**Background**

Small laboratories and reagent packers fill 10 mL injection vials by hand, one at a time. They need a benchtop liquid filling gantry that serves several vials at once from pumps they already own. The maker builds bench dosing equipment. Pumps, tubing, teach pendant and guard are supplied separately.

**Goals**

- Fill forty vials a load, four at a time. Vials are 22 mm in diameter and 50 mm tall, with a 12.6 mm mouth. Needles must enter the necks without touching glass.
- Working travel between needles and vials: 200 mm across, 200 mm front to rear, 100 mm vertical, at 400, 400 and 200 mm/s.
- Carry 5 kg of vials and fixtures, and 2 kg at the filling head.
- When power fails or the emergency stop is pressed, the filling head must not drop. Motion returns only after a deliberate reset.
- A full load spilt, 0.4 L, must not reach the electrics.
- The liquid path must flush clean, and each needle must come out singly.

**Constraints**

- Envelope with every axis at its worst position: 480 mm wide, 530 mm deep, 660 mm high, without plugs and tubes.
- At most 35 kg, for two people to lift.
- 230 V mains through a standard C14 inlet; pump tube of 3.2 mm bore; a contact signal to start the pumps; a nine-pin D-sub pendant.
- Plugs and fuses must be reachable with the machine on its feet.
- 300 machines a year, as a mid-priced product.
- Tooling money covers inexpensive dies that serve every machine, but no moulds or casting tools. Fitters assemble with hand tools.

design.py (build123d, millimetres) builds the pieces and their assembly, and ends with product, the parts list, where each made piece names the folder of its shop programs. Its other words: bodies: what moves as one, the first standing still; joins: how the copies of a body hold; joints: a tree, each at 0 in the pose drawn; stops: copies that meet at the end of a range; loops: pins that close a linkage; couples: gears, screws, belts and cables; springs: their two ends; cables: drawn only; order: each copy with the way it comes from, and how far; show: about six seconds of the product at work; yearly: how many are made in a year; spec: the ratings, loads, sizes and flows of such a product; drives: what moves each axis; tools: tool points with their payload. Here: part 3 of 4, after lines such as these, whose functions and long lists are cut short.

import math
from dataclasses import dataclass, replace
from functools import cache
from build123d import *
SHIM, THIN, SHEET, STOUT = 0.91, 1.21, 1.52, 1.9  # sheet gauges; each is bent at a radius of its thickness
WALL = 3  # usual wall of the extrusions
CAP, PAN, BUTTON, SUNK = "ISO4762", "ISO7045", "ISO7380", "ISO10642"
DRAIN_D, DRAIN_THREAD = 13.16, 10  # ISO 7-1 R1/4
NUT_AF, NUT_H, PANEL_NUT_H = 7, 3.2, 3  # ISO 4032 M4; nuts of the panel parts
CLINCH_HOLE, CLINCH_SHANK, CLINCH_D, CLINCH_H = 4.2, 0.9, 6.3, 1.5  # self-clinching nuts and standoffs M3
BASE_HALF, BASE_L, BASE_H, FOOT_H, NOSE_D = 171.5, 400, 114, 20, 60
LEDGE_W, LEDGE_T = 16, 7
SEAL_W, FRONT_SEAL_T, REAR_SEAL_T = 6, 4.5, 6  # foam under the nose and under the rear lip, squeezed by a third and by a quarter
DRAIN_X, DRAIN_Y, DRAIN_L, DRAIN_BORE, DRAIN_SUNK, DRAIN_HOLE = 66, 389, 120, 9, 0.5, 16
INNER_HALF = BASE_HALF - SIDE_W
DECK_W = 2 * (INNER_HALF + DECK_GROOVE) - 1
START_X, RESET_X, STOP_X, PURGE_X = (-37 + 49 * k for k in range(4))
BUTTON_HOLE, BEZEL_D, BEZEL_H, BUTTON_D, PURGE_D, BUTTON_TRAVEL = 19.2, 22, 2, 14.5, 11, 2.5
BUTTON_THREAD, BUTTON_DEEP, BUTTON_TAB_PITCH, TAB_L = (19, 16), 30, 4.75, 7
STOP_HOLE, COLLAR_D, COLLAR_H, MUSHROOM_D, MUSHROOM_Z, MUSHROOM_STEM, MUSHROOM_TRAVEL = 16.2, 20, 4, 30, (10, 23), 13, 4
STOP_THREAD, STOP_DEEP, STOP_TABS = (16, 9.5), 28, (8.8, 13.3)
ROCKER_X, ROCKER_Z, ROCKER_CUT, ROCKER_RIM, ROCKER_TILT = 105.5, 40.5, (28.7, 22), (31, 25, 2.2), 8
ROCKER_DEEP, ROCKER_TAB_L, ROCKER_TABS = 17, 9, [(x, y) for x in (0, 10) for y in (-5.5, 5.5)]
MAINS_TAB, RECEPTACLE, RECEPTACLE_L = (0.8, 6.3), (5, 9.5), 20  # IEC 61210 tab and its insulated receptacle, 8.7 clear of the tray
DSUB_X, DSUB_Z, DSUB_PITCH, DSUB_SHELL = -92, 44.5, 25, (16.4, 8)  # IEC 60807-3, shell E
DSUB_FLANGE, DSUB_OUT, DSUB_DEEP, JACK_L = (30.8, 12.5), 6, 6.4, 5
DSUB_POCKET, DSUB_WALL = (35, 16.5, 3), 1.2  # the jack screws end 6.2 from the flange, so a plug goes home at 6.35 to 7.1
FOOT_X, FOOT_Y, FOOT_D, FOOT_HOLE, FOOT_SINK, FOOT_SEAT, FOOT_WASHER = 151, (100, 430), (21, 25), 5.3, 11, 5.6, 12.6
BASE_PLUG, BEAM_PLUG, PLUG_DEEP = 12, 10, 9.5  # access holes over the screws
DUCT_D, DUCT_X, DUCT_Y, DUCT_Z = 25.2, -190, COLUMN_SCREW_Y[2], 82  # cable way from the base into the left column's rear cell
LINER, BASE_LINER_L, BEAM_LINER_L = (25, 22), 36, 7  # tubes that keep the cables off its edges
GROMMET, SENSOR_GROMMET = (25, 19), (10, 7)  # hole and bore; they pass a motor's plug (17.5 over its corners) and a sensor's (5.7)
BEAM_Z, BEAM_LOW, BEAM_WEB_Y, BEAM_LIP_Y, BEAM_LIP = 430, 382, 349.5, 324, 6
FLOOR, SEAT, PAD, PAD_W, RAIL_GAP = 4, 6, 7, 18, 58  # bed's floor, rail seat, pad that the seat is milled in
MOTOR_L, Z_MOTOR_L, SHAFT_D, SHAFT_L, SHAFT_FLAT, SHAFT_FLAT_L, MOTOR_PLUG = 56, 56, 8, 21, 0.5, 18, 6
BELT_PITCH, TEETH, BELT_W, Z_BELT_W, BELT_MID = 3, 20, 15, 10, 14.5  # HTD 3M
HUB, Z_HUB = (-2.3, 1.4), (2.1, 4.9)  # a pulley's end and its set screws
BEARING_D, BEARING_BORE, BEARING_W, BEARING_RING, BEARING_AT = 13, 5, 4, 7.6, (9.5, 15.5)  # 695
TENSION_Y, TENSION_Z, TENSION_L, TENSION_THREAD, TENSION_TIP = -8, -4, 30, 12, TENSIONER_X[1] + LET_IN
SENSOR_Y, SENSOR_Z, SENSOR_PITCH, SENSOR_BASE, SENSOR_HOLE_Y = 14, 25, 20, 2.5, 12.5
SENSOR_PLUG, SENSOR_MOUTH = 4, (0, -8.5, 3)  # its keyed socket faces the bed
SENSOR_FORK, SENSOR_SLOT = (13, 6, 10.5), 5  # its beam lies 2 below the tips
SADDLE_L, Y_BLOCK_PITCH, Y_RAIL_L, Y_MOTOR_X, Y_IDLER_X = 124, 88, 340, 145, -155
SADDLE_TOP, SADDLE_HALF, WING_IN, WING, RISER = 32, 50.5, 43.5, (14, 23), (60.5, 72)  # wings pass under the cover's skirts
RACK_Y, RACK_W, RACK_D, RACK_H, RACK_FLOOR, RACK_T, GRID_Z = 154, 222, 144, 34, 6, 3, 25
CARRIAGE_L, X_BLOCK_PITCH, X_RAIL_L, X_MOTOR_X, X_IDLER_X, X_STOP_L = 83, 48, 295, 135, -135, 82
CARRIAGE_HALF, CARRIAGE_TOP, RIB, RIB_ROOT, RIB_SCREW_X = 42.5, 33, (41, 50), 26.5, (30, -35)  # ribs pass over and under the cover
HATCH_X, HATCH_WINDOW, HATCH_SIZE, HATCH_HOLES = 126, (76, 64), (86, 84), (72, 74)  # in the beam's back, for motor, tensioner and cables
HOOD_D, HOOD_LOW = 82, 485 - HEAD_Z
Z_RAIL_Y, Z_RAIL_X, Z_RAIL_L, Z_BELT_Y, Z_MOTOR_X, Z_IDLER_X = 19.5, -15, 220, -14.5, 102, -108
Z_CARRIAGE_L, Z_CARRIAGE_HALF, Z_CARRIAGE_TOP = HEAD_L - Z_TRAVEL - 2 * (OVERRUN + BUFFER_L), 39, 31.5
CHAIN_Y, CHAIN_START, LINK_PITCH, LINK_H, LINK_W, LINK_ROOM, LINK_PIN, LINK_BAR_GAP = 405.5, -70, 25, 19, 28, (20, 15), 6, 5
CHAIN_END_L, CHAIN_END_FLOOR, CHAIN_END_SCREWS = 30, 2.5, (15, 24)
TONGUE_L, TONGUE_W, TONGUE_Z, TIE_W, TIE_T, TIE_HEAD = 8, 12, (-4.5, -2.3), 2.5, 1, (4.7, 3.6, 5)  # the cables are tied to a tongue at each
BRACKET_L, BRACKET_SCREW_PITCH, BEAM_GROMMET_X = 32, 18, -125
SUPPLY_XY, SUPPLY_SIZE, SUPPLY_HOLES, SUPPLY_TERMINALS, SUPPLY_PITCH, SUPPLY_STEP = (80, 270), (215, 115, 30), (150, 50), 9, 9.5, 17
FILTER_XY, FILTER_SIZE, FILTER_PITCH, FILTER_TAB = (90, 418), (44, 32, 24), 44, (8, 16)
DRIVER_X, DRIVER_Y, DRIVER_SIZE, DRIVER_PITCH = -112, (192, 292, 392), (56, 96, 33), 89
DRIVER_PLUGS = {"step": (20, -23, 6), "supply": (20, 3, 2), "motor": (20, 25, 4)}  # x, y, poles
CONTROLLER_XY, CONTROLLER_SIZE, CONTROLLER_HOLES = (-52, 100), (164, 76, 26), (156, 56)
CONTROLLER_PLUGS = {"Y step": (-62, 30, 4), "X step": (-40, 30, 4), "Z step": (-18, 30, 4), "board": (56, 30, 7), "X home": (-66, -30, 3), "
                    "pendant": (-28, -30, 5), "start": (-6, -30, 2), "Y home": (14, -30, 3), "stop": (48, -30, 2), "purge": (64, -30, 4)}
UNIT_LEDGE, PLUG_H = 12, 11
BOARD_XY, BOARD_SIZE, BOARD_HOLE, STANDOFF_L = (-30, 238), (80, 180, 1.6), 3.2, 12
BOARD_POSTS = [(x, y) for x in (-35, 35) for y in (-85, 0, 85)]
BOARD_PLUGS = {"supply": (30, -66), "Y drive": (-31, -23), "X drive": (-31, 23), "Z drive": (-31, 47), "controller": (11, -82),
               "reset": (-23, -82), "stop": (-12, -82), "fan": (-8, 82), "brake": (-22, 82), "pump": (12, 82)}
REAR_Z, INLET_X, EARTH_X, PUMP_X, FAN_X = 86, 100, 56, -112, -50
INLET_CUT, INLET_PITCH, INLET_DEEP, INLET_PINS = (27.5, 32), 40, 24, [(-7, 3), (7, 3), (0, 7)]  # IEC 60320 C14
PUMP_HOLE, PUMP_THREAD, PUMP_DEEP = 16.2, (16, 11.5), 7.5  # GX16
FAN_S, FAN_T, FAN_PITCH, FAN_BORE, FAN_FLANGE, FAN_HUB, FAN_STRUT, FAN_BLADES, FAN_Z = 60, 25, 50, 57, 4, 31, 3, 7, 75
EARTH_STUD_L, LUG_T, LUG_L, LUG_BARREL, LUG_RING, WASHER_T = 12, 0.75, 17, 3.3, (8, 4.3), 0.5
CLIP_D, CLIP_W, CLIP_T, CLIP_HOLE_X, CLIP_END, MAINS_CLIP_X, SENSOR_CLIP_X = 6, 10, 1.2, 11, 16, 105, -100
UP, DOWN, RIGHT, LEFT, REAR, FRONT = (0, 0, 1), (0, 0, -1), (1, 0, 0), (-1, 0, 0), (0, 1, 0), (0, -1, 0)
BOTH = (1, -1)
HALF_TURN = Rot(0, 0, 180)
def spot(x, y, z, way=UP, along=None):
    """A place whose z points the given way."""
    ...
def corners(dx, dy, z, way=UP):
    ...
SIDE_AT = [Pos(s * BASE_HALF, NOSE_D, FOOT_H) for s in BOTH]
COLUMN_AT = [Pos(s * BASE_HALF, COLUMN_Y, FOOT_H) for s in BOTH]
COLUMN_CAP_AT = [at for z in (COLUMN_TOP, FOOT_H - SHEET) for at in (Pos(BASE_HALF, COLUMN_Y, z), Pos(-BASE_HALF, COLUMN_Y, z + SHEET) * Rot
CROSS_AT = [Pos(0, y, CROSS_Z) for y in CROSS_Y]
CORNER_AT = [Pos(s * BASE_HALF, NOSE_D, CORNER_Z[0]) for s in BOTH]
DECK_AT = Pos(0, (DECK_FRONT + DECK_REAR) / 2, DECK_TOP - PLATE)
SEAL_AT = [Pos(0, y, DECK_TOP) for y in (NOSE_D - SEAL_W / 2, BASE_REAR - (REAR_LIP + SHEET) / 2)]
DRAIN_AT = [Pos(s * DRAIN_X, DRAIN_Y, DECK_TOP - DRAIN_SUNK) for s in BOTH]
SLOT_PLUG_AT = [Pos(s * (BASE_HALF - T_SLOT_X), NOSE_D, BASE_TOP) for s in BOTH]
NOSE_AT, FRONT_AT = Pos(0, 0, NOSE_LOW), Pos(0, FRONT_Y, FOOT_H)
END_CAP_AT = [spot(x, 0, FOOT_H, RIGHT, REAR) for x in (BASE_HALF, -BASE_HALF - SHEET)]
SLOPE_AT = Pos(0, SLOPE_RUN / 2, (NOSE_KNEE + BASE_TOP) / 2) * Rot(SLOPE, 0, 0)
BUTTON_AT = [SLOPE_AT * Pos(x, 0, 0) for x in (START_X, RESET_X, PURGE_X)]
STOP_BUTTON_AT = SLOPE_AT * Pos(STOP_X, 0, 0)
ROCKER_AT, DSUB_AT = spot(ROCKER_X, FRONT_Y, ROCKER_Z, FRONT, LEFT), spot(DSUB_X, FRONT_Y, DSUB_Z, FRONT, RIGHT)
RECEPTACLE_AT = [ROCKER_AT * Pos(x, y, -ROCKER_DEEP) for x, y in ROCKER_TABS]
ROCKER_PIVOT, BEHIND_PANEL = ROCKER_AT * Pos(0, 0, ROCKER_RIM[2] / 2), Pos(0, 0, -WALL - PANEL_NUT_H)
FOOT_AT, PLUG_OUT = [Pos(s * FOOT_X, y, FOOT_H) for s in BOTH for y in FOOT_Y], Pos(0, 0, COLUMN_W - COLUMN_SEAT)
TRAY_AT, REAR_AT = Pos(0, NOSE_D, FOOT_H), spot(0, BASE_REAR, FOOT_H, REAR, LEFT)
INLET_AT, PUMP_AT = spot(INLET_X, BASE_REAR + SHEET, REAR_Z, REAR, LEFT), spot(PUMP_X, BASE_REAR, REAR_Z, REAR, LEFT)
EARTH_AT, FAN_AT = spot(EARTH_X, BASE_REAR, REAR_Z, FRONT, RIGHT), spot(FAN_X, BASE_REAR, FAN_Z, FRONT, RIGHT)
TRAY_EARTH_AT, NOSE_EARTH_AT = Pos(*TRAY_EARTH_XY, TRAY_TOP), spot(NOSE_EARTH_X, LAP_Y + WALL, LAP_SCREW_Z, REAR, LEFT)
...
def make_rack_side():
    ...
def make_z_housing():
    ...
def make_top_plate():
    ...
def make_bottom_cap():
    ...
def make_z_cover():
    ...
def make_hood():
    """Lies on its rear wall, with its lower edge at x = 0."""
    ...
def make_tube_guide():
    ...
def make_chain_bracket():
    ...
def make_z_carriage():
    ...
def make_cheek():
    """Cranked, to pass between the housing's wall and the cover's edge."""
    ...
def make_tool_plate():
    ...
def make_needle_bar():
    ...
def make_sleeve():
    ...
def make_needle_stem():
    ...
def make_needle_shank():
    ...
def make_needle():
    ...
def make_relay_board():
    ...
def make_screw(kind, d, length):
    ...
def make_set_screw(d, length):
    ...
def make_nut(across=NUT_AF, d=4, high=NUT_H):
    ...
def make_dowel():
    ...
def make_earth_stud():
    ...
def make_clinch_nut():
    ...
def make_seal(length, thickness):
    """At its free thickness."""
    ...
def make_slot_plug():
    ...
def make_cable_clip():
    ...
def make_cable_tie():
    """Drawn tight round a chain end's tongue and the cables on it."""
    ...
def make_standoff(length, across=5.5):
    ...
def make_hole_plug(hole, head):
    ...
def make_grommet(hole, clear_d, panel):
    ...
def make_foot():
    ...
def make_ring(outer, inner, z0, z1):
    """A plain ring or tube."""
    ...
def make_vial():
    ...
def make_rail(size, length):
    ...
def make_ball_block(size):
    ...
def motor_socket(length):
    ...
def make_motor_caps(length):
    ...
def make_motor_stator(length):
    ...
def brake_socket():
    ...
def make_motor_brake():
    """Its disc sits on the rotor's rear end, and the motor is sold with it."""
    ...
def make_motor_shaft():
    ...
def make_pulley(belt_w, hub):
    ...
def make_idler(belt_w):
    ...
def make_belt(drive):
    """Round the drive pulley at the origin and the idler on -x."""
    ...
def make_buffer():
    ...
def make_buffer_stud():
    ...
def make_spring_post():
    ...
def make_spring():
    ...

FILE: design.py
def chain_joint(x, male):
    """Half a hinge of the chain on each side: inner cheeks with pins, or outer cheeks with their holes."""
    inner, split, outer = LINK_ROOM[0] / 2, (LINK_ROOM[0] + LINK_W) / 4, LINK_W / 2
    with Locations(*[spot(x, 0, 0, way) for way in (FRONT, REAR)]):
        if male:
            rod(LINK_H, inner, split - 0.1)
            rod(LINK_PIN - 0.2, inner, outer)
        else:
            rod(LINK_H, split + 0.1, outer)
            rod(LINK_PIN, split, outer, Mode.SUBTRACT)
    for s in BOTH:
        cheek = (s * inner, s * (split - 0.1)) if male else (s * (split + 0.1), s * outer)
        block((x - LINK_H / 2 - 1, x) if male else (x + LINK_PIN / 2 + 0.5, x + LINK_H / 2 + 1), cheek, LINK_H)


def make_chain_link():
    with BuildPart() as link:
        block((LINK_H / 2 + 0.2, LINK_PITCH - LINK_H / 2 - 0.2), LINK_W, LINK_H)
        block((LINK_BAR_GAP, LINK_PITCH - LINK_BAR_GAP), LINK_ROOM[0] - 0.4, LINK_H)
        block((0, LINK_PITCH), *LINK_ROOM, Mode.SUBTRACT)
        chain_joint(0, False)
        chain_joint(LINK_PITCH, True)
    return link.part


def make_chain_end(male):
    """Reaches toward -x from its hinge."""
    with BuildPart() as end:
        block((-CHAIN_END_L, -LINK_H / 2 - 0.2), LINK_W, LINK_H)
        block((-CHAIN_END_L, 0), LINK_ROOM[0], (CHAIN_END_FLOOR - LINK_H / 2, LINK_H), Mode.SUBTRACT)
        block((-CHAIN_END_L, 2 - CHAIN_END_L), TONGUE_W, (-LINK_H / 2, TONGUE_Z[1]))
        block((-CHAIN_END_L - TONGUE_L, -CHAIN_END_L), TONGUE_W, TONGUE_Z)
        with Locations(Pos() if male else HALF_TURN):
            chain_joint(0, male)
        clear(CHAIN_SCREWS)
    return end.part


# ------------------------------------------------------------------ bought pieces: electrics
def tabs(places, size, z0, z1):
    with Locations(*places):
        block(*size, (z0, z1))


def make_home_sensor():
    with BuildPart() as sensor:
        with BuildSketch():
            SlotCenterToCenter(SENSOR_PITCH, SENSOR_FORK[1])
        extrude(amount=SENSOR_BASE)
        block(*SENSOR_FORK[:2], (0, SENSOR_FORK[2]))
        block(SENSOR_SLOT, SENSOR_FORK[1], (SENSOR_BASE + 0.5, SENSOR_FORK[2]), Mode.SUBTRACT)
        block(SENSOR_PLUG, (SENSOR_MOUTH[1], 0), (0, SENSOR_BASE))
        with Locations(SENSOR_MOUTH):
            block(SENSOR_PLUG, (0, SENSOR_PLUG), SENSOR_PLUG)  # keyed plug
        clear(SENSOR_SCREWS)
    return sensor.part


def make_button_body(lit=False):
    with BuildPart() as body:
        rod(BEZEL_D, 0, BEZEL_H)
        chamfer(body.edges().group_by(Axis.Z)[-1], 0.8)
        rod(BUTTON_THREAD[0], -BUTTON_THREAD[1], 0)
        rod(BUTTON_THREAD[0] - 2, -BUTTON_DEEP, 0)
        tabs([(x, 0) for x in (-BUTTON_TAB_PITCH, 0, BUTTON_TAB_PITCH)] + [(0, s * BUTTON_TAB_PITCH) for s in BOTH if lit], (0.5, 2.8), -BUTTON_DEEP - TAB_L, -BUTTON_DEEP)
        rod(BUTTON_D + 0.2, BEZEL_H - 2.5 - BUTTON_TRAVEL, BEZEL_H, Mode.SUBTRACT)
    return body.part


def make_button_cap(d):
    with BuildPart() as cap:
        rod(d, BEZEL_H - 2.5, BEZEL_H + 0.3)
        fillet(cap.edges().group_by(Axis.Z)[-1], 0.25)
    return cap.part


def make_stop_button_body():
    with BuildPart() as body:
        rod(COLLAR_D, 0, COLLAR_H)
        fillet(body.edges().group_by(Axis.Z)[-1], 1.2)
        rod(STOP_THREAD[0], -STOP_THREAD[1], 0)
        rod(MUSHROOM_STEM + 0.2, -MUSHROOM_TRAVEL, COLLAR_H, Mode.SUBTRACT)
    return body.part


def make_mushroom():
    with BuildPart() as head:
        rod(MUSHROOM_D, *MUSHROOM_Z)
        fillet(head.edges().group_by(Axis.Z)[-1], 6.5)
        fillet(head.edges().group_by(Axis.Z)[0], 1.5)
        rod(MUSHROOM_STEM, 0, MUSHROOM_Z[0])
        with BuildSketch(Plane.XY.offset(MUSHROOM_Z[1])):  # arrows that show the way to release it
            for turn in (0, 120, 240):
                SlotArc(CenterArc((0, 0), 6, turn, 60), 1)
            with PolarLocations(6, 3):
                RegularPolygon(2, 3, rotation=30)
        extrude(amount=-0.5, mode=Mode.SUBTRACT)
    return head.part


def make_stop_contacts():
    with BuildPart() as contacts:
        block(COLLAR_D, COLLAR_D, (-STOP_DEEP, -STOP_THREAD[1]))
        fillet(contacts.edges().filter_by(Axis.Z), 2)
        tabs(corners(*STOP_TABS, 0), (2.8, 0.5), -STOP_DEEP - TAB_L, -STOP_DEEP)
    return contacts.part


def make_rocker_housing():
    end = ROCKER_CUT[0] / 2
    with BuildPart() as housing:
        block(*ROCKER_RIM[:2], (0, ROCKER_RIM[2]))
        fillet(housing.edges().filter_by(Axis.Z), 1)
        chamfer(housing.edges().group_by(Axis.Z)[-1], 0.5)
        block(ROCKER_CUT[0] - 0.4, ROCKER_CUT[1] - 0.3, (-ROCKER_DEEP, 0))
        with BuildSketch(Plane.XZ):  # snap wedges
            Polygon((end - 0.3, -WALL), (end - 0.3, -11), (end + 0.6, -WALL - 0.1), align=None)
            mirror(about=Plane.YZ)
        extrude(amount=5, both=True)
        block(ROCKER_CUT[0] - 2.5, ROCKER_CUT[1] - 1.7, (-5.6, ROCKER_RIM[2]), Mode.SUBTRACT)
        bore([spot(0, 0, ROCKER_RIM[2] / 2, REAR)], 1.3, 0.4 - ROCKER_CUT[1] / 2, ROCKER_CUT[1] / 2 - 0.4)
        tabs(ROCKER_TABS, MAINS_TAB, -ROCKER_DEEP - ROCKER_TAB_L, -ROCKER_DEEP)
    return housing.part


def make_receptacle():
    with BuildPart() as receptacle:
        with BuildSketch():
            RectangleRounded(*RECEPTACLE, 1.5)
        extrude(amount=-ROCKER_TAB_L - 2)
        rod(RECEPTACLE[0] - 0.4, -RECEPTACLE_L, 0)
        block(*MAINS_TAB, (-ROCKER_TAB_L, 0), Mode.SUBTRACT)
        rod(RECEPTACLE[0] - 2, -RECEPTACLE_L, -ROCKER_TAB_L, Mode.SUBTRACT)
    return receptacle.part


def make_rocker():
    """About its pivot, level."""
    r = ROCKER_CUT[0] / 2 - 1.4
    rise = r * math.tan(math.radians(ROCKER_TILT))
    with BuildPart() as rocker:
        with BuildSketch(Plane.XZ):
            Circle(r)
            Polygon((0, 1.4), (-r, 1.4 + rise), (-r, -2), (r, -2), (r, 1.4 + rise), align=None, mode=Mode.INTERSECT)
        extrude(amount=ROCKER_CUT[1] / 2 - 1, both=True)
        Cylinder(0.6, ROCKER_CUT[1] - 0.9, rotation=(90, 0, 0))
    return rocker.part


def make_pendant_shell():
    """About the panel's face; the flange lies on the floor of the pocket behind it."""
    outer, inner, back = d_shape(0), d_shape(-0.45), d_shape(1.2)
    with BuildPart() as shell:
        with BuildSketch(Plane.XY.offset(-DSUB_WALL)):
            RectangleRounded(*DSUB_FLANGE, 1)
        extrude(amount=-0.8)
        extrude(Pos(0, 0, -DSUB_WALL) * outer, DSUB_OUT)
        extrude(Pos(0, 0, -DSUB_WALL) * back, -4.5)
        extrude(inner, 20, both=True, mode=Mode.SUBTRACT)
        with GridLocations(DSUB_PITCH, 0, 2, 1):
            rod(4.6, -DSUB_WALL - 3.5, -DSUB_WALL)  # riveted nuts
            rod(3, -DSUB_WALL - 3.5, -DSUB_WALL, Mode.SUBTRACT)
    return shell.part


def make_pendant_insert():
    inner = d_shape(-0.45)
    contacts = [((k - 4) * 2.77 / 2, (-1) ** k * 1.42) for k in range(9)]
    with BuildPart() as insert:
        extrude(Pos(0, 0, -DSUB_DEEP) * inner, DSUB_DEEP + DSUB_OUT - DSUB_WALL + 0.1)
        bore(contacts, 1.2, -DSUB_WALL, DSUB_OUT)
    return insert.part


def make_mains_inlet():
    with BuildPart() as inlet:
        with BuildSketch() as flange:
            Polygon(*[(i * x, i * y) for i in BOTH for x, y in ((15.5, -18), (25, -3), (25, 3), (15.5, 18))], align=None)
            fillet(flange.vertices(), 2)
        extrude(amount=INLET_SCREWS.grip)
        with BuildSketch():
            RectangleRounded(INLET_CUT[0] - 0.4, INLET_CUT[1] - 0.4, 2.3)
        extrude(amount=-INLET_DEEP)
        with BuildSketch(Plane.XY.offset(INLET_SCREWS.grip)):
            Polygon((-12.3, -3.3), (12.3, -3.3), (12.3, 8.3), (7.3, 13.3), (-7.3, 13.3), (-12.3, 8.3), align=None)
        extrude(amount=-16.5, mode=Mode.SUBTRACT)
        with BuildSketch(Plane.XY.offset(INLET_SCREWS.grip)), Locations((0, -10.2)):  # fuse drawer
            Rectangle(24, 8)
            Rectangle(23, 7, mode=Mode.SUBTRACT)
        extrude(amount=-1.5, mode=Mode.SUBTRACT)
        tabs(INLET_PINS, (2, 4), -14, 1.5)
        tabs(INLET_PINS, (0.8, 4.8), -INLET_DEEP - TAB_L, -INLET_DEEP)
        clear(INLET_SCREWS.within(INLET_AT))
    return inlet.part


def make_mains_filter():
    with BuildPart() as case:
        block(*FILTER_SIZE[:2], (0, FILTER_SIZE[2]))
        fillet(case.edges().filter_by(Axis.Z), 3)
        with BuildSketch():
            SlotCenterToCenter(FILTER_PITCH, 9, rotation=90)
        extrude(amount=EAR)
        clear(UNIT_SCREWS.within(FILTER_AT))
    return case.part


def make_filter_terminals():
    """Two shrouded push-on tabs at one end of the filter."""
    with BuildPart() as terminals:
        with Locations((FILTER_SIZE[0] / 2, 0, FILTER_TAB[1])):
            block((0, 2), FILTER_SIZE[1] - 8, 11)
            with GridLocations(0, 2 * FILTER_TAB[0], 1, 2):
                block((0, 2 * TAB_L), 4.5, 9)
    return terminals.part


def supply_terminal(k):
    """Three of +24 V, three of 0 V, then earth, neutral and live."""
    return SUPPLY_SIZE[0] / 2 - SUPPLY_STEP / 2, 3 - SUPPLY_SIZE[1] / 2 + (k + 0.5) * SUPPLY_PITCH, SUPPLY_SIZE[2] - 13


def make_power_supply():
    long, wide, high = SUPPLY_SIZE
    with BuildPart() as supply:
        block((-long / 2, long / 2 - SUPPLY_STEP), wide, (0, high))
        block(long, wide, (0, 1.5))
        with Locations(*[supply_terminal(k) for k in range(SUPPLY_TERMINALS)]):
            block(SUPPLY_STEP, SUPPLY_PITCH, (13 - high, 0))
            rod(6.6, 0, 2.5)
        with Locations(*[supply_terminal(k - 0.5) for k in range(SUPPLY_TERMINALS + 1)]):
            block(SUPPLY_STEP, 1.5, (13 - high, 8))
        with Locations((-SUPPLY_STEP / 2, 0, high)), GridLocations(12, 34, 15, 3):
            block(5, 28, (-1, 0), Mode.SUBTRACT)  # vents
        bore(corners(*SUPPLY_HOLES, 0), 4, 0, 4)
    return supply.part


def screw_plugs(plugs, pitch, along):
    """Keyed plug-in terminals on a unit's ledge."""
    for x, y, poles in plugs.values():
        with Locations(spot(x, y, UNIT_LEDGE, UP, along)):
            block(poles * pitch, 9, (0, PLUG_H))
            with GridLocations(pitch, 0, poles, 1):
                rod(2.4, PLUG_H - 4, PLUG_H, Mode.SUBTRACT)


def make_stepper_driver():
    wide, long, high = DRIVER_SIZE
    with BuildPart() as driver:
        block(wide, long, (0, EAR))
        block(wide, long - 14, (0, UNIT_LEDGE))
        block((-wide / 2, wide / 2 - 15), long - 14, (0, high))
        with GridLocations(6, 0, 9, 1):
            block(4, long, (EAR + 1, UNIT_LEDGE - 2), Mode.SUBTRACT)  # heat sink
        screw_plugs(DRIVER_PLUGS, 5, REAR)
        clear(UNIT_SCREWS.within(DRIVER_AT[0]))
    return driver.part


def make_controller():
    long, wide, high = CONTROLLER_SIZE
    with BuildPart() as controller:
        block(long, wide, (0, EAR))
        block(long - 16, wide, (0, UNIT_LEDGE))
        block(long - 16, wide - 28, (0, high))
        screw_plugs(CONTROLLER_PLUGS, 3.8, RIGHT)
        clear(UNIT_SCREWS.within(CONTROLLER_AT))
    return controller.part


def make_fan_frame():
    with BuildPart() as frame:
        with BuildSketch(Plane.XY, Plane.XY.offset(FAN_T - FAN_FLANGE)):
            RectangleRounded(FAN_S, FAN_S, 4.2)
        extrude(amount=FAN_FLANGE)
        rod(FAN_S - 0.4, 0, FAN_T)
        rod(FAN_BORE, 0, FAN_T, Mode.SUBTRACT)
        rod(FAN_HUB, 0, FAN_STRUT)
        with PolarLocations(FAN_HUB / 2, 3, -90):
            block((-1, (FAN_BORE - FAN_HUB) / 2 + 0.5), 3.8, (0, FAN_STRUT))
        bore(corners(FAN_PITCH, FAN_PITCH, 0), 4.3, 0, FAN_T)
    return frame.part


def make_fan_rotor():
    low, high = FAN_STRUT + 0.1, FAN_T - 0.5
    with BuildPart() as rotor:
        with PolarLocations(FAN_HUB / 2, FAN_BLADES), Locations(Pos(0, 0, (low + high) / 2) * Rot(55, 0, 0)):
            block((-3, FAN_S / 2), 19, 1)
        rod(FAN_BORE - 1.6, low, high, Mode.INTERSECT)
        rod(FAN_HUB, low, high)
    return rotor.part


def make_pump_socket():
    with BuildPart() as socket:
        rod(PUMP_THREAD[0], -PUMP_DEEP, PUMP_THREAD[1])
        rod(19, -2.5, 0)
        rod(13.2, 1, PUMP_THREAD[1], Mode.SUBTRACT)
        block(2.2, (0, 7.2), (1, PUMP_THREAD[1]), Mode.SUBTRACT)  # keyway
        with PolarLocations(3.8, 4, 45):
            rod(1.5, -PUMP_DEEP - 4.5, 9.5)
    return socket.part


def make_earth_lug():
    with BuildPart() as lug:
        rod(LUG_RING[0], 0, LUG_T)
        block((0, 8), 2.8, (0, LUG_T))
        rod(LUG_RING[1], 0, LUG_T, Mode.SUBTRACT)
        with Locations(spot(0, 0, LUG_BARREL / 2, RIGHT)):
            rod(LUG_BARREL + 0.2, 6.2, LUG_L)
    return lug.part


# ------------------------------------------------------------------ every screw: the body that it is in, and its copies
FASTENERS = {
    "cross members": ("frame", CROSS_SCREWS), "bed": ("frame", BED_SCREWS), "bed ends": ("frame", BED_END_SCREWS), "Y plates": ("frame", Y_PLATE_SCREWS),
    "right column": ("frame", COLUMN_SCREWS.half(0)), "left column": ("frame", COLUMN_SCREWS.half(1)), "beam right": ("frame", BEAM_SCREWS.half(0)), "beam left": ("frame", BEAM_SCREWS.half(1)),
    "column caps": ("frame", COLUMN_CAP_SCREWS), "beam cover": ("frame", BEAM_COVER_SCREWS),
    "corners": ("frame", CORNER_SCREWS), "rear": ("frame", REAR_SCREWS), "end caps": ("frame", END_CAP_SCREWS), "lap": ("frame", LAP_SCREWS),
    "tray": ("frame", TRAY_SCREWS), "feet": ("frame", FOOT_SCREWS), "supply": ("frame", SUPPLY_SCREWS), "units": ("frame", UNIT_SCREWS),
    "board": ("frame", BOARD_SCREWS), "inlet": ("frame", INLET_SCREWS), "fan": ("frame", FAN_SCREWS),
    "Y stops": ("frame", STOP_SCREWS.at(*Y_STOP_AT)), "X stops": ("frame", STOP_SCREWS.at(*X_STOP_AT)),
    "fixed chain end": ("frame", CHAIN_SCREWS.at(CHAIN_AT)), "moving chain end": ("head", MOVING_END_SCREWS),
    "hatches": ("frame", HATCH_SCREWS.at(*HATCH_AT)), "clips": ("frame", CLIP_SCREWS), "frame earth": ("frame", FRAME_EARTH_SCREWS), "nose earth": ("frame", NOSE_EARTH_SCREWS),
    "table": ("table", TABLE_SCREWS), "rack stops": ("table", RACK_STOP_SCREWS),
    "head": ("head", HEAD_SCREWS), "bottom cap": ("head", BOTTOM_SCREWS), "top plate": ("head", TOP_SCREWS), "Z cover": ("head", COVER_SCREWS),
    "guide front": ("head", GUIDE_FRONT_SCREWS), "guide rear": ("head", GUIDE_REAR_SCREWS), "hood": ("head", HOOD_SCREWS), "bracket": ("head", BRACKET_SCREWS),
    "cheeks": ("slide", CHEEK_SCREWS), "tool plate": ("slide", TOOL_SCREWS), "needle bar": ("slide", BAR_SCREWS), "needles": ("slide", NEEDLE_SCREWS)}
for axis, carriage_top, sensor_at, flag_at in zip(DRIVES, (SADDLE_TOP, CARRIAGE_TOP, Z_CARRIAGE_TOP), SENSOR_AT, FLAG_AT):
    FASTENERS.update({f"{axis.name} {what}": entry for what, entry in {
        "rails": (axis.fixed, rail_screws(axis)), "motor": (axis.fixed, (MOTOR_SCREWS if axis.mount else Z_MOTOR_SCREWS).at(axis.motor)),
        **({"mount": (axis.fixed, MOUNT_SCREWS.at(axis.motor))} if axis.mount else {}),
        "tensioner": (axis.fixed, TENSIONER_SCREWS.half(0).at(axis.idler)), "tensioner lock": (axis.fixed, TENSIONER_SCREWS.half(1).at(axis.idler)), "sensor": (axis.fixed, SENSOR_SCREWS.at(sensor_at)),
        "idler": (axis.fixed, IDLER_SCREWS.at(axis.idler)), "blocks": (axis.moving, block_screws(axis)), "clamp": (axis.moving, CLAMP_SCREWS.at(axis.anchor)),
        "anchor": (axis.moving, anchor_screws(carriage_top).at(axis.anchor)), "flag": (axis.moving, FLAG_SCREWS.at(flag_at))}.items()})

SCREW_NAMES = {CAP: "Cap screw", PAN: "Pan screw", BUTTON: "Button screw", SUNK: "Countersunk screw"}
SCREW_PLACES, SCREW_COPIES = {}, {}
for what, (_, like) in FASTENERS.items():
    so_far = SCREW_PLACES.setdefault((like.kind, like.d, like.length), [])
    SCREW_COPIES[what] = [f"{SCREW_NAMES[like.kind]} M{like.d}x{like.length:g}-{len(so_far) + k + 1}" for k in range(len(like.places))]
    so_far += like.places


def screws_of(*size):
    return [at * make_screw(*size) for at in SCREW_PLACES[size]]


def each(places, piece):
    return [at * piece for at in places]


if __name__ == "__main__":
    assembly = Compound(children=[
        SIDE_AT[0] * make_right_side(),  # Right side-1
        SIDE_AT[1] * make_left_side(),  # Left side-1
        *each(CROSS_AT, make_cross_member()),  # Cross member
        DECK_AT * make_deck(),  # Deck-1
        CORNER_AT[0] * make_right_corner_block(),  # Right corner block-1
        CORNER_AT[1] * make_left_corner_block(),  # Left corner block-1
        NOSE_AT * make_control_panel(),  # Control panel-1
        FRONT_AT * make_front_panel(),  # Front panel-1
        *each(END_CAP_AT, make_end_cap()),  # End cap
        TRAY_AT * make_floor_tray(),  # Floor tray-1
        REAR_AT * make_rear_panel(),  # Rear panel-1
        COLUMN_AT[0] * make_right_column(),  # Right column-1
        COLUMN_AT[1] * make_left_column(),  # Left column-1
        *each(COLUMN_CAP_AT, make_column_cap()),  # Column cap
        X_AT * make_beam(),  # Beam-1
        BEAM_COVER_AT * make_beam_cover(),  # Beam cover-1
        *each(HATCH_AT, make_hatch()),  # Hatch
        X.carriage * make_x_carriage(),  # X carriage-1
        *each(X_STOP_AT, make_x_stop_block()),  # X stop block
        *each([Y.motor, X.motor], make_motor_mount()),  # Motor mount
        *each([axis.idler for axis in DRIVES], make_tensioner()),  # Tensioner
        *each([axis.idler for axis in DRIVES], make_idler_spacer()),  # Idler spacer

        *each([at * Pos(0, 0, BEARING_W) for at in BEARING_PLACES], make_idler_ring()),  # Idler ring
        *each([axis.anchor for axis in DRIVES], make_belt_anchor()),  # Belt anchor
        *each([axis.anchor for axis in DRIVES], make_belt_clamp()),  # Belt clamp
        *each(FLAG_AT, make_flag()),  # Flag
        Y_AT * make_y_bed(),  # Y bed-1
        *each(Y_STOP_AT, make_y_stop_block()),  # Y stop block
        Y_AT * make_y_cover(),  # Y cover-1
        *each(Y_PLATE_AT, make_y_end_plate()),  # Y end plate
        Y.carriage * make_saddle(),  # Saddle-1
        TABLE_AT * make_table(),  # Table-1
        *each(RACK_STOP_AT, make_rack_stop()),  # Rack stop
        *each(RACK_PIN_AT, make_rack_pin()),  # Rack pin
        RACK_AT * make_rack_floor(),  # Rack floor-1
        RACK_AT * Pos(0, 0, GRID_Z) * make_rack_grid(),  # Rack grid-1
        *each(RACK_SIDE_AT, make_rack_side()),  # Rack side
        Z_AT * make_z_housing(),  # Z housing-1
        TOP_PLATE_AT * make_top_plate(),  # Top plate-1
        BOTTOM_CAP_AT * make_bottom_cap(),  # Bottom cap-1
        Z_AT * make_z_cover(),  # Z cover-1
        HOOD_AT * make_hood(),  # Hood-1
        GUIDE_AT * make_tube_guide(),  # Tube guide-1
        BRACKET_AT * make_chain_bracket(),  # Chain bracket-1
        Z.carriage * make_z_carriage(),  # Z carriage-1
        *each(CHEEK_AT, make_cheek()),  # Cheek
        TOOL_AT * make_tool_plate(),  # Tool plate-1
        BAR_AT * make_needle_bar(),  # Needle bar-1
        *each(SLEEVE_AT, make_sleeve()),  # Sleeve
        *each(STEM_AT, make_needle_stem()),  # Needle stem
        *each(STEM_AT, make_needle_shank()),  # Needle shank
        *each(NEEDLE_AT, make_needle()),  # Needle
        BOARD_AT * make_relay_board(),  # Relay board-1
        *each(Y.rail_places, make_rail(12, Y_RAIL_L)),  # Y rail
        *each(X.rail_places, make_rail(12, X_RAIL_L)),  # X rail
        *each(Z.rail_places, make_rail(15, Z_RAIL_L)),  # Z rail
        *each(Y.block_places, make_ball_block(12)),  # Y ball block
        *each(X.block_places, make_ball_block(12)),  # X ball block
        *each(Z.block_places, make_ball_block(15)),  # Z ball block
        *each([Y.flange, X.flange], make_motor_caps(MOTOR_L)),  # Motor caps
        *each([Y.flange, X.flange], make_motor_stator(MOTOR_L)),  # Motor stator
        *each([Y.shaft, X.shaft], make_motor_shaft()),  # Motor shaft
        Z.flange * make_motor_caps(Z_MOTOR_L),  # Z motor caps-1
        Z.flange * make_motor_stator(Z_MOTOR_L),  # Z motor stator-1
        Z.shaft * make_motor_shaft(),  # Z motor shaft-1
        Z.flange * make_motor_brake(),  # Z motor brake-1
        *each([Y.motor * Y.mesh, X.motor * X.mesh], make_pulley(BELT_W, HUB)),  # Pulley
        Z.motor * Z.mesh * make_pulley(Z_BELT_W, Z_HUB),  # Z pulley-1
        *each([axis.motor * axis.mesh * at for axis in DRIVES for at in grubs(axis.hub)], make_set_screw(3, 4)),  # Set screw
        *each([axis.idler * TENSION_AT for axis in DRIVES], make_set_screw(4, TENSION_L)),  # Tension screw
        *each([Y.idler * Y.mesh, X.idler * X.mesh], make_idler(BELT_W)),  # Idler
        Z.idler * Z.mesh * make_idler(Z_BELT_W),  # Z idler-1
        *each(BEARING_PLACES, make_ring(BEARING_RING, BEARING_BORE, 0, BEARING_W)),  # Bearing inner ring
        *each(BEARING_PLACES, make_ring(BEARING_D, BEARING_RING + 0.1, 0, BEARING_W)),  # Bearing outer ring
        Y.motor * make_belt(Y),  # Y belt-1
        X.motor * make_belt(X),  # X belt-1
        Z.motor * make_belt(Z),  # Z belt-1
        *each(BUFFER_AT, make_buffer()),  # Buffer
        *each(BUFFER_AT, make_buffer_stud()),  # Buffer stud
        *each(SENSOR_AT, make_home_sensor()),  # Home sensor
        *each(POST_AT, make_spring_post()),  # Spring post
        *each([Pos(foot) for foot in SPRING_FOOT], make_spring()),  # Z spring
        *each(LINK_AT, make_chain_link()),  # Chain link
        CHAIN_AT * make_chain_end(True),  # Fixed chain end-1
        CHAIN_END_AT * make_chain_end(False),  # Moving chain end-1
        BEAM_GROMMET_AT * make_grommet(*GROMMET, WALL),  # Beam grommet-1
        HOOD_GROMMET_AT * make_grommet(*GROMMET, SHEET),  # Hood grommet-1
        *each(SENSOR_HOLE_AT[:2], make_grommet(*SENSOR_GROMMET, FLOOR)),  # Sensor grommet
        SENSOR_HOLE_AT[2] * make_grommet(*SENSOR_GROMMET, PAD),  # Z sensor grommet-1
        HOOD_POST_AT * make_standoff(HOOD_D),  # Hood post-1
        *each(STANDOFF_AT, make_ring(CLINCH_HOLE, 3, 0, STANDOFF_L)),  # Standoff
        *each(TRAY_NUT_AT + INLET_NUT_AT, make_clinch_nut()),  # Clinch nut
        *each(LOCK_NUT_AT, make_nut(5.5, 3, 4)),  # Lock nut
        SEAL_AT[0] * make_seal(DECK_W, FRONT_SEAL_T),  # Front seal-1
        SEAL_AT[1] * make_seal(2 * INNER_HALF, REAR_SEAL_T),  # Rear seal-1
        *each(SLOT_PLUG_AT, make_slot_plug()),  # Slot plug
        *each(DRAIN_AT, make_ring(DRAIN_D, DRAIN_BORE, -DRAIN_L, 0)),  # Drain pipe
        *each(CLIP_AT, make_cable_clip()),  # Cable clip
        *each([CHAIN_AT, CHAIN_END_AT], make_cable_tie()),  # Cable tie
        BASE_LINER_AT * make_ring(*LINER, 0, BASE_LINER_L),  # Base liner-1
        BEAM_LINER_AT * make_ring(*LINER, 0, BEAM_LINER_L),  # Beam liner-1
        *each([at * PLUG_OUT for at in COLUMN_SCREWS.places], make_hole_plug(BASE_PLUG, 15.5)),  # Base plug
        *each([at * PLUG_OUT for at in BEAM_SCREWS.places], make_hole_plug(BEAM_PLUG, 13)),  # Beam plug
        *each(FOOT_AT, make_foot()),  # Foot
        *each(FOOT_AT, make_ring(FOOT_WASHER, FOOT_HOLE, -FOOT_SEAT, 1 - FOOT_SEAT)),  # Foot washer
        *each([at for _, at in DOWELS], make_dowel()),  # Dowel
        *each([RACK_AT * at * Pos(0, 0, RACK_FLOOR) for at in POCKETS], make_vial()),  # Vial
        *each(BUTTON_AT[:2], make_button_body()),  # Button body
        *each(BUTTON_AT[:2], make_button_cap(BUTTON_D)),  # Button cap
        BUTTON_AT[2] * make_button_body(lit=True),  # Purge button body-1
        BUTTON_AT[2] * make_button_cap(PURGE_D),  # Purge button cap-1
        BUTTON_AT[2] * make_ring(BUTTON_D + 0.2, PURGE_D + 0.2, BEZEL_H - 2.5 - BUTTON_TRAVEL, BEZEL_H),  # Purge button ring-1
        *each([at * BEHIND_PANEL for at in BUTTON_AT], make_nut(BEZEL_D, BUTTON_THREAD[0], PANEL_NUT_H)),  # Button nut
        STOP_BUTTON_AT * make_stop_button_body(),  # Stop button body-1
        STOP_BUTTON_AT * make_mushroom(),  # Stop button head-1
        STOP_BUTTON_AT * BEHIND_PANEL * make_nut(COLLAR_D, STOP_THREAD[0], PANEL_NUT_H),  # Stop button nut-1
        STOP_BUTTON_AT * make_stop_contacts(),  # Stop button contacts-1
        ROCKER_AT * make_rocker_housing(),  # Mains switch housing-1
        ROCKER_PIVOT * Rot(0, -ROCKER_TILT, 0) * make_rocker(),  # Mains switch rocker-1
        *each(RECEPTACLE_AT, make_receptacle()),  # Push-on terminal
        DSUB_AT * make_pendant_shell(),  # Pendant socket shell-1
        DSUB_AT * make_pendant_insert(),  # Pendant socket insert-1
        *each([DSUB_AT * Pos(s * DSUB_PITCH / 2, 0, 0) for s in BOTH], make_standoff(JACK_L, 4.75)),  # Jack screw
        INLET_AT * make_mains_inlet(),  # Mains inlet-1
        FILTER_AT * make_mains_filter(),  # Mains filter-1
        *each([FILTER_AT, FILTER_AT * HALF_TURN], make_filter_terminals()),  # Mains filter terminals
        SUPPLY_AT * make_power_supply(),  # Power supply-1
        *each(DRIVER_AT, make_stepper_driver()),  # Stepper driver
        CONTROLLER_AT * make_controller(),  # Controller-1
        FAN_AT * make_fan_frame(),  # Fan frame-1
        FAN_AT * make_fan_rotor(),  # Fan rotor-1
        PUMP_AT * make_pump_socket(),  # Pump socket-1
        PUMP_AT * Pos(0, 0, SHEET) * make_nut(19, PUMP_THREAD[0], PANEL_NUT_H),  # Pump socket nut-1
        *each([at * Pos(0, 0, -SHEET) for at in (EARTH_AT, TRAY_EARTH_AT)], make_earth_stud()),  # Earth stud
        *each(EARTH_POINTS, make_ring(*LUG_RING, 0, WASHER_T)),  # Toothed washer
        *each(LUG_AT, make_earth_lug()),  # Earth lug
        *each(NUT_AT, make_nut()),  # Nut
        *screws_of(CAP, 3, 8),  # Cap screw M3x8
        *screws_of(CAP, 3, 10),  # Cap screw M3x10
        *screws_of(CAP, 3, 12),  # Cap screw M3x12
        *screws_of(CAP, 4, 8),  # Cap screw M4x8
        *screws_of(CAP, 4, 10),  # Cap screw M4x10
        *screws_of(CAP, 4, 12),  # Cap screw M4x12
        *screws_of(CAP, 4, 20),  # Cap screw M4x20
        *screws_of(CAP, 4, 25),  # Cap screw M4x25
        *screws_of(CAP, 4, 30),  # Cap screw M4x30
        *screws_of(CAP, 5, 10),  # Cap screw M5x10
        *screws_of(CAP, 5, 12),  # Cap screw M5x12
        *screws_of(CAP, 5, 16),  # Cap screw M5x16
        *screws_of(CAP, 5, 20),  # Cap screw M5x20
        *screws_of(CAP, 5, 30),  # Cap screw M5x30
        *screws_of(CAP, 6, 16),  # Cap screw M6x16
        *screws_of(PAN, 3, 5),  # Pan screw M3x5
        *screws_of(PAN, 3, 6),  # Pan screw M3x6
        *screws_of(PAN, 3, 8),  # Pan screw M3x8
        *screws_of(PAN, 3, 10),  # Pan screw M3x10
        *screws_of(PAN, 3, 16),  # Pan screw M3x16
        *screws_of(PAN, 4, 5),  # Pan screw M4x5
        *screws_of(PAN, 4, 8),  # Pan screw M4x8
        *screws_of(PAN, 4, 10),  # Pan screw M4x10
        *screws_of(BUTTON, 3, 8),  # Button screw M3x8
        *screws_of(BUTTON, 3, 16),  # Button screw M3x16
        *screws_of(BUTTON, 4, 12),  # Button screw M4x12
        *screws_of(SUNK, 3, 6),  # Countersunk screw M3x6
        *screws_of(SUNK, 3, 10),  # Countersunk screw M3x10
        *screws_of(SUNK, 3, 16),  # Countersunk screw M3x16
        *screws_of(SUNK, 4, 10),  # Countersunk screw M4x10
        *screws_of(SUNK, 4, 12),  # Countersunk screw M4x12
        *screws_of(SUNK, 5, 20),  # Countersunk screw M5x20
    ])


# ------------------------------------------------------------------ harness
def point(place, *xyz):
    return (place * Pos(*xyz)).position


def facing(place, way=UP):
    """A direction of a place, in the product's frame."""
    return point(place, *way) - place.position


def numbers(vector):
    return [round(v, 4) for v in vector]


def cable(d, colour, fixed, moving=(), chain=()):
    """Through these corners of the frame, the chain's links and the head, each rounded to more than three diameters."""
    stations = [*[("frame", Vector(p)) for p in fixed], *zip(LINKS, chain), *[("head", Vector(p)) for p in moving]]
    ways = [(b - a).normalized() for (_, a), (_, b) in zip(stations, stations[1:])]
    through = [(*stations[0], ways[0])]
    for (body, corner), before, after in zip(stations[1:], ways, ways[1:]):
        back = 3.2 * d * math.tan(math.radians(before.get_angle(after)) / 2)
        through += [(body, corner - before * back, before), (body, corner + after * back, after)] if back > 1 else [(body, corner, (before + after).normalized())]
    through.append((*stations[-1], ways[-1]))
    return {"d": d, "finish": f"{colour} plastic", "through": [[body, numbers(p), numbers(way)] for body, p, way in through]}


def at_height(p, z):
    return Vector(p.X, p.Y, z)


def arch(start, end, z, *between):
    """Up from one plug, across at a height, and down into another."""
    return [start, at_height(start, z), *[(x, y, z) for x, y in between], at_height(end, z), end]


def drop(start, end, z):
    """From a run's last corner across to a plug, and down into it."""
    return [*start, at_height(end, z), end]


def behind(place, x, y, deep, straight):
    """Straight back from a tab of a panel part."""
    return [point(place, x, y, -deep), point(place, x, y, -deep - straight)]


def looped(d, colour, start, end, z, way=REAR):
    """A panel's lead runs past its plug, turns back to that height and drops into it."""
    turn = end + Vector(way) * SERVICE_LOOP
    return cable(d, colour, drop([*start, at_height(turn, z + 7 * d), at_height(turn, z)], end, z))


def bight(x, y, z, along, out=UP):
    """The same slack in a single wire."""
    start, side, across = Vector(x, y, z), Vector(out) * SERVICE_LOOP, Vector(along) * 7 * WIRE
    return [start, start + side, start + side + across, start + across]


def into_supply(k, *corners_before, beside=0, straight=22):
    end = point(SUPPLY_AT * Pos(supply_terminal(k)), 3.3 - abs(beside) / 5, beside, 1.6)
    return [*corners_before, end + Vector(0, -straight, 0), end]


def through_clips(places, across):
    """A straight run rearward through the clips on both cross members."""
    return [point(place, across, 0, CLIP_D / 2 + CLIP_T) + Vector(0, y, 0) for place, y in zip(places, (-30, 30))]


def up_column(start, z, lane, *between):
    """From a plug through the left side, up the column's rear cell and into the beam."""
    y = DUCT_Y + LANES[lane]
    return [start, at_height(start, z), *between, (LEDGE_W - INNER_HALF, y, DUCT_Z), (DUCT_X, y, DUCT_Z), (DUCT_X, y, BEAM_Z), (SENSOR_END[1][0].X, y, BEAM_Z)]


def through_chain(d, run, across, straight, *end):
    """On from the beam, along the chain and into the hood."""
    pins = [pin + Vector(0, across, 0) for pin in CHAIN_PINS]
    hood = HOOD_GROMMET_AT.position + Vector(-across, 0, 0)
    return cable(d, "black", [*run, (BEAM_GROMMET_X, pins[0].Y, BEAM_Z + 15), (BEAM_GROMMET_X, pins[0].Y, pins[0].Z)],
                 [pins[-1], pins[-1] - Vector(CHAIN_END_L + TONGUE_L + 4, 0, 0), (hood.X, pins[-1].Y + 2, hood.Z), hood - Vector(0, straight, 0), *end], pins[:-1])


WIRE, HEAVY_WIRE, SIGNAL, POWER = 2.4, 3, 3, 4.5  # 0.75 and 1.5 mm2 singles; multi-core of 0.14 and of 0.5 mm2
SERVICE_LOOP = 45  # nose and rear panel stand 80 off while they are plugged, and the rocker's wires reach out through its cut-out
LANES = {"X home": -7.7, "Z home": -4.6, "brake": -1.5, "Z motor": 2.4, "X motor": 7}  # side by side in the duct
BOARD_PLUG = {name: point(BOARD_AT, *xy, BOARD_SIZE[2]) for name, xy in BOARD_PLUGS.items()}
CONTROLLER_PLUG = {name: point(CONTROLLER_AT, x, y, UNIT_LEDGE + PLUG_H) for name, (x, y, _) in CONTROLLER_PLUGS.items()}
DRIVER_PLUG = {f"{axis.name} {name}": point(at, x, y, UNIT_LEDGE + PLUG_H) for axis, at in zip(DRIVES, DRIVER_AT) for name, (x, y, _) in DRIVER_PLUGS.items()}
INLET_TAB = [behind(INLET_AT, *pin, INLET_DEEP + 1, straight) for pin, straight in zip(INLET_PINS, (12, 28, 20))]
ROCKER_TAB = [behind(ROCKER_AT, *tab, ROCKER_DEEP + ROCKER_TAB_L, 22) for tab in ROCKER_TABS]
FILTER_OUT, FILTER_IN = ([[point(FILTER_AT, end * (FILTER_SIZE[0] / 2 + 2 * TAB_L + more), s * FILTER_TAB[0], FILTER_TAB[1]) for more in (0, 11 - 2 * s)] for s in BOTH] for end in BOTH)
LUG_END = {name: [point(at, LUG_L + more, 0, LUG_BARREL / 2) for more in (0, 12)]
           for name, at in zip(("inlet", "tray", "front member", "rear member", "nose", "to supply", "to tray", "to frame"), LUG_AT)}
MOTOR_END = [[point(axis.flange * motor_socket(length), 0, -more, 0) for more in (18, 0)] for axis, length in zip(DRIVES, (MOTOR_L, MOTOR_L, Z_MOTOR_L))]
SENSOR_END = [[mouth + (point(hole, 0, 0, -FLOOR / 2) - mouth) * 2.5, mouth] for mouth, hole in zip([point(at, *SENSOR_MOUTH) for at in SENSOR_AT], SENSOR_HOLE_AT)]
MAINS = list(enumerate(("brown", "blue")))
HARNESS = [
    *[cable(WIRE, colour, [INLET_TAB[k][0], *bight(*INLET_TAB[k][1], DOWN, FRONT), at_height(FILTER_IN[k][1], 62), *FILTER_IN[k][::-1]]) for k, colour in MAINS],
    *[cable(WIRE, colour, [*FILTER_OUT[k], at_height(FILTER_OUT[k][1], 70), *through_clips(CLIP_AT[:2], (k - 0.5) * WIRE)[::-1], (118 + 4 * k, 120 + 4 * k, ROCKER_TAB[k][0].Z),
                           *bight(118 + 4 * k, 102, ROCKER_TAB[k][0].Z, FRONT), *ROCKER_TAB[k][::-1]]) for k, colour in MAINS],
    *[cable(WIRE, colour, into_supply(8 - k, *ROCKER_TAB[2 + k], *bight(100 - 4 * k, 95, ROCKER_TAB[k][0].Z, REAR))) for k, colour in MAINS],
    cable(WIRE, "green", [*INLET_TAB[2], (EARTH_X + 12, INLET_TAB[2][1].Y, LUG_END["inlet"][1].Z), *LUG_END["inlet"][::-1]]),
    cable(WIRE, "green", into_supply(6, *LUG_END["to supply"], (30, 428, 58), *bight(75, 290, 58, FRONT), (88, 146, 58), beside=WIRE / 2)),
    cable(WIRE, "green", into_supply(6, *into_supply(4, straight=12)[::-1], beside=-WIRE / 2, straight=12)),
    cable(WIRE, "green", [*LUG_END["to tray"], *bight(EARTH_X, 452, 46, DOWN, RIGHT), *LUG_END["tray"][::-1]]),
    cable(WIRE, "green", [*LUG_END["to frame"], *bight(48, 398, 111, FRONT, DOWN), *LUG_END["rear member"][::-1]]),
    cable(WIRE, "green", [*LUG_END["front member"], (78, 105, 30), (45, 60, 30), *LUG_END["nose"][::-1]]),
    *[cable(HEAVY_WIRE, colour, into_supply(k, BOARD_PLUG["supply"] + Vector(0, y, 0), at_height(BOARD_PLUG["supply"] + Vector(0, y, 0), z), (x, 142, z)))
      for colour, k, x, y, z in (("red", 0, 22, -2, 60), ("black", 3, 45, 2, 64))],
    *[cable(POWER, "grey", arch(BOARD_PLUG[f"{axis.name} drive"], DRIVER_PLUG[f"{axis.name} supply"], 62)) for axis in DRIVES],
    *[cable(SIGNAL, "grey", arch(CONTROLLER_PLUG[f"{axis.name} step"], DRIVER_PLUG[f"{axis.name} step"], z, *between))
      for axis, z, between in ((Y, 60, []), (X, 69, [(-112, 200)]), (Z, 74, [(-120, 200), (-120, 335)]))],
    cable(POWER, "grey", arch(BOARD_PLUG["controller"], CONTROLLER_PLUG["board"], 60)),
    looped(SIGNAL, "black", [point(FAN_AT, -FAN_S / 2 - more, 0, FAN_FLANGE / 2) for more in (0, 14)] + [(-86, 430, 66), (-42, 410, 86)], BOARD_PLUG["fan"], 66, FRONT),
    looped(POWER, "grey", behind(PUMP_AT, 0, 0, PUMP_DEEP + 4.5, 10) + [(-100, 422, 106), (-45, 408, 106), (-38, 360, 96)], BOARD_PLUG["pump"], 64, FRONT),
    looped(SIGNAL, "black", behind(BUTTON_AT[0], 0, 0, BUTTON_DEEP + TAB_L, 10), CONTROLLER_PLUG["start"], 56),
    looped(SIGNAL, "black", behind(BUTTON_AT[1], 0, 0, BUTTON_DEEP + TAB_L, 10), BOARD_PLUG["reset"], 70),
    looped(SIGNAL, "black", behind(BUTTON_AT[2], 0, 0, BUTTON_DEEP + TAB_L, 10) + [(STOP_X, 54, 64)], CONTROLLER_PLUG["purge"], 56),
    looped(SIGNAL, "red", behind(STOP_BUTTON_AT, STOP_TABS[0] / 2, STOP_TABS[1] / 2, STOP_DEEP + TAB_L, 10), BOARD_PLUG["stop"], 70),
    looped(SIGNAL, "red", behind(STOP_BUTTON_AT, -STOP_TABS[0] / 2, STOP_TABS[1] / 2, STOP_DEEP + TAB_L, 10), CONTROLLER_PLUG["stop"], 60),
    looped(POWER, "grey", behind(DSUB_AT, 0, 0, DSUB_DEEP, 18) + [(DSUB_X + 6, 45, 89)], CONTROLLER_PLUG["pendant"], 60),
    cable(SIGNAL, "black", drop(SENSOR_END[0][::-1], CONTROLLER_PLUG["Y home"], 66)),
    cable(POWER, "black", [DRIVER_PLUG["Y motor"], at_height(DRIVER_PLUG["Y motor"], 82), (0, 250, 82), *MOTOR_END[0]]),
    cable(POWER, "black", [*up_column(DRIVER_PLUG["X motor"], DUCT_Z, "X motor", (-80, 380, DUCT_Z), (-80, 429, DUCT_Z)), *MOTOR_END[1]]),
    cable(SIGNAL, "black", [*up_column(CONTROLLER_PLUG["X home"], 92, "X home", *through_clips(CLIP_AT[2:], -SIGNAL / 2)), *SENSOR_END[1]]),
    through_chain(POWER, up_column(DRIVER_PLUG["Z motor"], DUCT_Z, "Z motor"), 3.5, 20, MOTOR_END[2][1] + Vector(MOTOR_PLUG / 2, 0, 8)),
    through_chain(SIGNAL, up_column(BOARD_PLUG["brake"], 92, "brake", (-105, 412, 92)), -0.9, 10, point(Z.flange * brake_socket(), -4, MOTOR_PLUG / 2, 0)),
    through_chain(SIGNAL, up_column(CONTROLLER_PLUG["Z home"], 84, "Z home", *through_clips(CLIP_AT[2:], SIGNAL / 2), (-112, 408, 88)), -4.5, 50, SENSOR_END[2][1]),
]


# ------------------------------------------------------------------ order of assembly
def copies(name, count, first=1):
    return [f"{name}-{first + k}" for k in range(count)]


def put(way, travel, *names):
    return {"put": list(names), "from": numbers(way), "travel": travel}


def screwed(*sets):
    """Steps that drive these sets of screws, one step for each direction."""
    steps = []
    for key in sets:
        screws, by_way = FASTENERS[key][1], {}
        for name, place in zip(SCREW_COPIES[key], screws.places):
            by_way.setdefault(tuple(numbers(facing(place))), []).append(name)
        steps += [put(way, screws.length + 2, *names) for way, names in by_way.items()]
    return steps


def built(name, first, *steps):
    return {"group": name, "steps": [{"put": [first]}, *steps]}


def dowels_in(host):
    return [f"Dowel-{k + 1}" for k, (piece, _) in enumerate(DOWELS) if piece == host]


def dowelled(host):
    """Steps that press in this piece's dowels."""
    return [put(facing(at), 12, f"Dowel-{k + 1}") for k, (piece, at) in enumerate(DOWELS) if piece == host]


def drive_steps(axis):
    """Rails, motor, idler and belt go onto a bed. The tensioner hangs on one slack screw, slid right in, until the belt is on; both screws are tightened last."""
    n, out, back = axis.name, facing(axis.bed), facing(axis.bed, DOWN)
    lower, upper = zip(copies("Bearing inner ring", 2, 2 * axis.number - 1), copies("Bearing outer ring", 2, 2 * axis.number - 1))
    set_screws = zip(grubs(axis.hub), copies("Set screw", 2, 2 * axis.number - 1))
    middle_ring, top_ring = copies("Idler ring", 2, 2 * axis.number - 1)
    in_beam = axis is X  # its motor and tensioner come in through the hatches
    motor = [axis.sized(piece) for piece in ("Motor caps", "Motor stator", "Motor shaft")]
    mounted = [{"put": [axis.shared("Motor mount")]}, put(back, 30, *motor), *screwed(f"{n} motor")] if axis.mount else [{"put": [*motor, axis.sized("Motor brake")]}]
    return [
        put(out, 30, *copies(f"{n} rail", len(axis.rails)), axis.sized("Sensor grommet")), *screwed(f"{n} rails"),
        {"group": f"{n} motor", "steps": [*mounted, put(out, 25, axis.sized("Pulley")), *[put(facing(axis.motor * axis.mesh * at), 6, name) for at, name in set_screws]]},
        {"put": ["@X motor"], "path": [[0, 24, 0], [HATCH_X - X_MOTOR_X, 0, 0], [0, 100, 0]]} if in_beam else put(back, 30, f"@{n} motor"),
        *screwed(f"{n} mount" if axis.mount else f"{n} motor"),
        put(back, 100, axis.shared("Tensioner")), *screwed(f"{n} tensioner"), put(out, 30, axis.shared("Idler spacer")),
        built(f"{n} idler", axis.sized("Idler"), put(back, 12, *lower), put(out, 12, middle_ring), put(out, 12, *upper)),
        put(out, 50, f"@{n} idler"), put(out, 12, top_ring), *screwed(f"{n} idler"),
        built(f"{n} belt", axis.shared("Belt anchor"), put(back, 20, f"{n} belt-1"), put(facing(axis.bed, REAR), 10, axis.shared("Belt clamp")), *screwed(f"{n} clamp")),
        put(out, 50, f"@{n} belt"), put(facing(axis.bed, LEFT), 40, axis.shared("Tension screw")), *screwed(f"{n} tensioner lock"),
        put(facing(axis.bed, RIGHT), 350, *copies(f"{n} ball block", len(axis.block_places)))]


def carriage_steps(axis, carriage, *fitted):
    n, out = axis.name, facing(axis.bed)
    return [built(f"{n} carriage", carriage, put(facing(FLAG_AT[axis.number - 1]), 10, axis.shared("Flag")), *screwed(f"{n} flag"), *fitted),
            put(out, 50, f"@{n} carriage"), *screwed(f"{n} blocks", f"{n} anchor")]

def buffer_step(k):
    return put(facing(BUFFER_AT[k - 1]), 8, f"Buffer-{k}", f"Buffer stud-{k}")


def sensor_steps(axis):
    return [put(facing(SENSOR_AT[axis.number - 1]), 10, axis.shared("Home sensor")), *screwed(f"{axis.name} sensor")]


def stop_steps(axis):
    n = axis.name
    return [built(f"{n} home stop", f"{n} stop block-1", buffer_step(2 * axis.number - 1), *sensor_steps(axis)), put(facing(axis.bed), 40, f"@{n} home stop"),
            built(f"{n} far stop", f"{n} stop block-2", buffer_step(2 * axis.number)), put(facing(axis.bed), 40, f"@{n} far stop"), *screwed(f"{n} stops")]


OFF_SLOPE, UNDER_SLOPE = facing(SLOPE_AT), facing(SLOPE_AT, DOWN)
VIALS, PUSH_ONS = copies("Vial", len(POCKETS)), copies("Push-on terminal", len(ROCKER_TABS))
IN_TRAY = [*copies("Clinch nut", len(TRAY_NUT_AT)), *copies("Standoff", len(BOARD_POSTS)), "Earth stud-2"]
INLET_NUTS = copies("Clinch nut", len(INLET_NUT_AT), len(TRAY_NUT_AT) + 1)
ORDER = [
    {"put": ["Right side-1", "Left side-1"]}, *dowelled("Right side-1"), *dowelled("Left side-1"), put(UP, 40, *copies("Cross member", 2)), *screwed("cross members"),
    put(REAR, BASE_L + 20, "Deck-1"), put(UP, 10, "Front seal-1", "Rear seal-1"), put(FRONT, 10, *copies("Slot plug", 2)),
    built("Y bed", "Y bed-1", *dowelled("Y bed-1"), *drive_steps(Y)), put(UP, 80, "@Y bed"), *screwed("bed", "bed ends"),
    *carriage_steps(Y, "Saddle-1", *dowelled("Saddle-1")), *stop_steps(Y),
    put(LEFT, 20, "Left column-1"), *screwed("left column"), put(RIGHT, 40, "Base liner-1", "Beam liner-1"),
    built("bridge", "Beam-1", *dowelled("Beam-1"), *drive_steps(X), *carriage_steps(X, "X carriage-1", *dowelled("X carriage-1")), *stop_steps(X), put(UP, 10, "Beam grommet-1")),
    put(RIGHT, 20, "@bridge"), *screwed("beam left"), put(RIGHT, 20, "Right column-1"), *screwed("right column", "beam right"),
    put(RIGHT, 12, *copies("Base plug", 6), *copies("Beam plug", 4)), put(LEFT, 12, *copies("Base plug", 6, 7), *copies("Beam plug", 4, 5)),
    # Before its cover goes on, the Y bed is clocked square to the X rails in its screws' play, tightened and sealed.
    # The Y and X sensors are plugged now, while they lie open; their leads hang through the bushes.
    put(UP, 30, "Y cover-1"), put(FRONT, 10, "Y end plate-1"), put(REAR, 10, "Y end plate-2"), *screwed("Y plates"), put(FRONT, 30, "Beam cover-1"), *screwed("beam cover"),
    built("Z housing", "Z housing-1", *dowelled("Z housing-1")), put(FRONT, 20, "@Z housing"), *screwed("head"),
    *drive_steps(Z), *carriage_steps(Z, "Z carriage-1", put(FRONT, 12, *copies("Spring post", 2, 3))),
    put(FRONT, 30, *copies("Cheek", 2)), *screwed("cheeks"),
    built("bottom cap", "Bottom cap-1", buffer_step(5)), put(DOWN, 20, "@bottom cap"), *screwed("bottom cap"),
    built("top plate", "Top plate-1", buffer_step(6), put(DOWN, 8, *copies("Spring post", 2)), *sensor_steps(Z)), put(UP, 20, "@top plate"), *screwed("top plate"),
    {"put": copies("Z spring", 2), "in_place": "threaded"},  # each is stretched, and hooked into its two posts
    # Z sensor, Z motor and brake are plugged before cover and hood go on, and their leads' free ends go out through the hood and its grommet.
    put(UP, 10, "Tube guide-1"), *screwed("guide front", "guide rear"), put(FRONT, 30, "Z cover-1"), *screwed("Z cover"),
    put(REAR, 10, "Hood post-1"), put(REAR, 92, "Hood-1"), *screwed("hood"), put(REAR, 10, "Hood grommet-1", "Chain bracket-1"), *screwed("bracket"),
    put(REAR, 40, "Fixed chain end-1", *copies("Chain link", len(LINK_AT)), "Moving chain end-1"), *screwed("fixed chain end", "moving chain end"),
    put(DOWN, 10, *copies("Lock nut", 2)), {"put": copies("Cable tie", 2), "in_place": "tied"},
    # The free ends of the gantry's five leads are drawn down to the base while the column's ends and the hatches are open; they get their screw plugs there.
    put(REAR, 10, *copies("Hatch", 2)), *screwed("hatches"), put(UP, 10, *copies("Column cap", 2)), put(DOWN, 10, *copies("Column cap", 2, 3)), *screwed("column caps"),
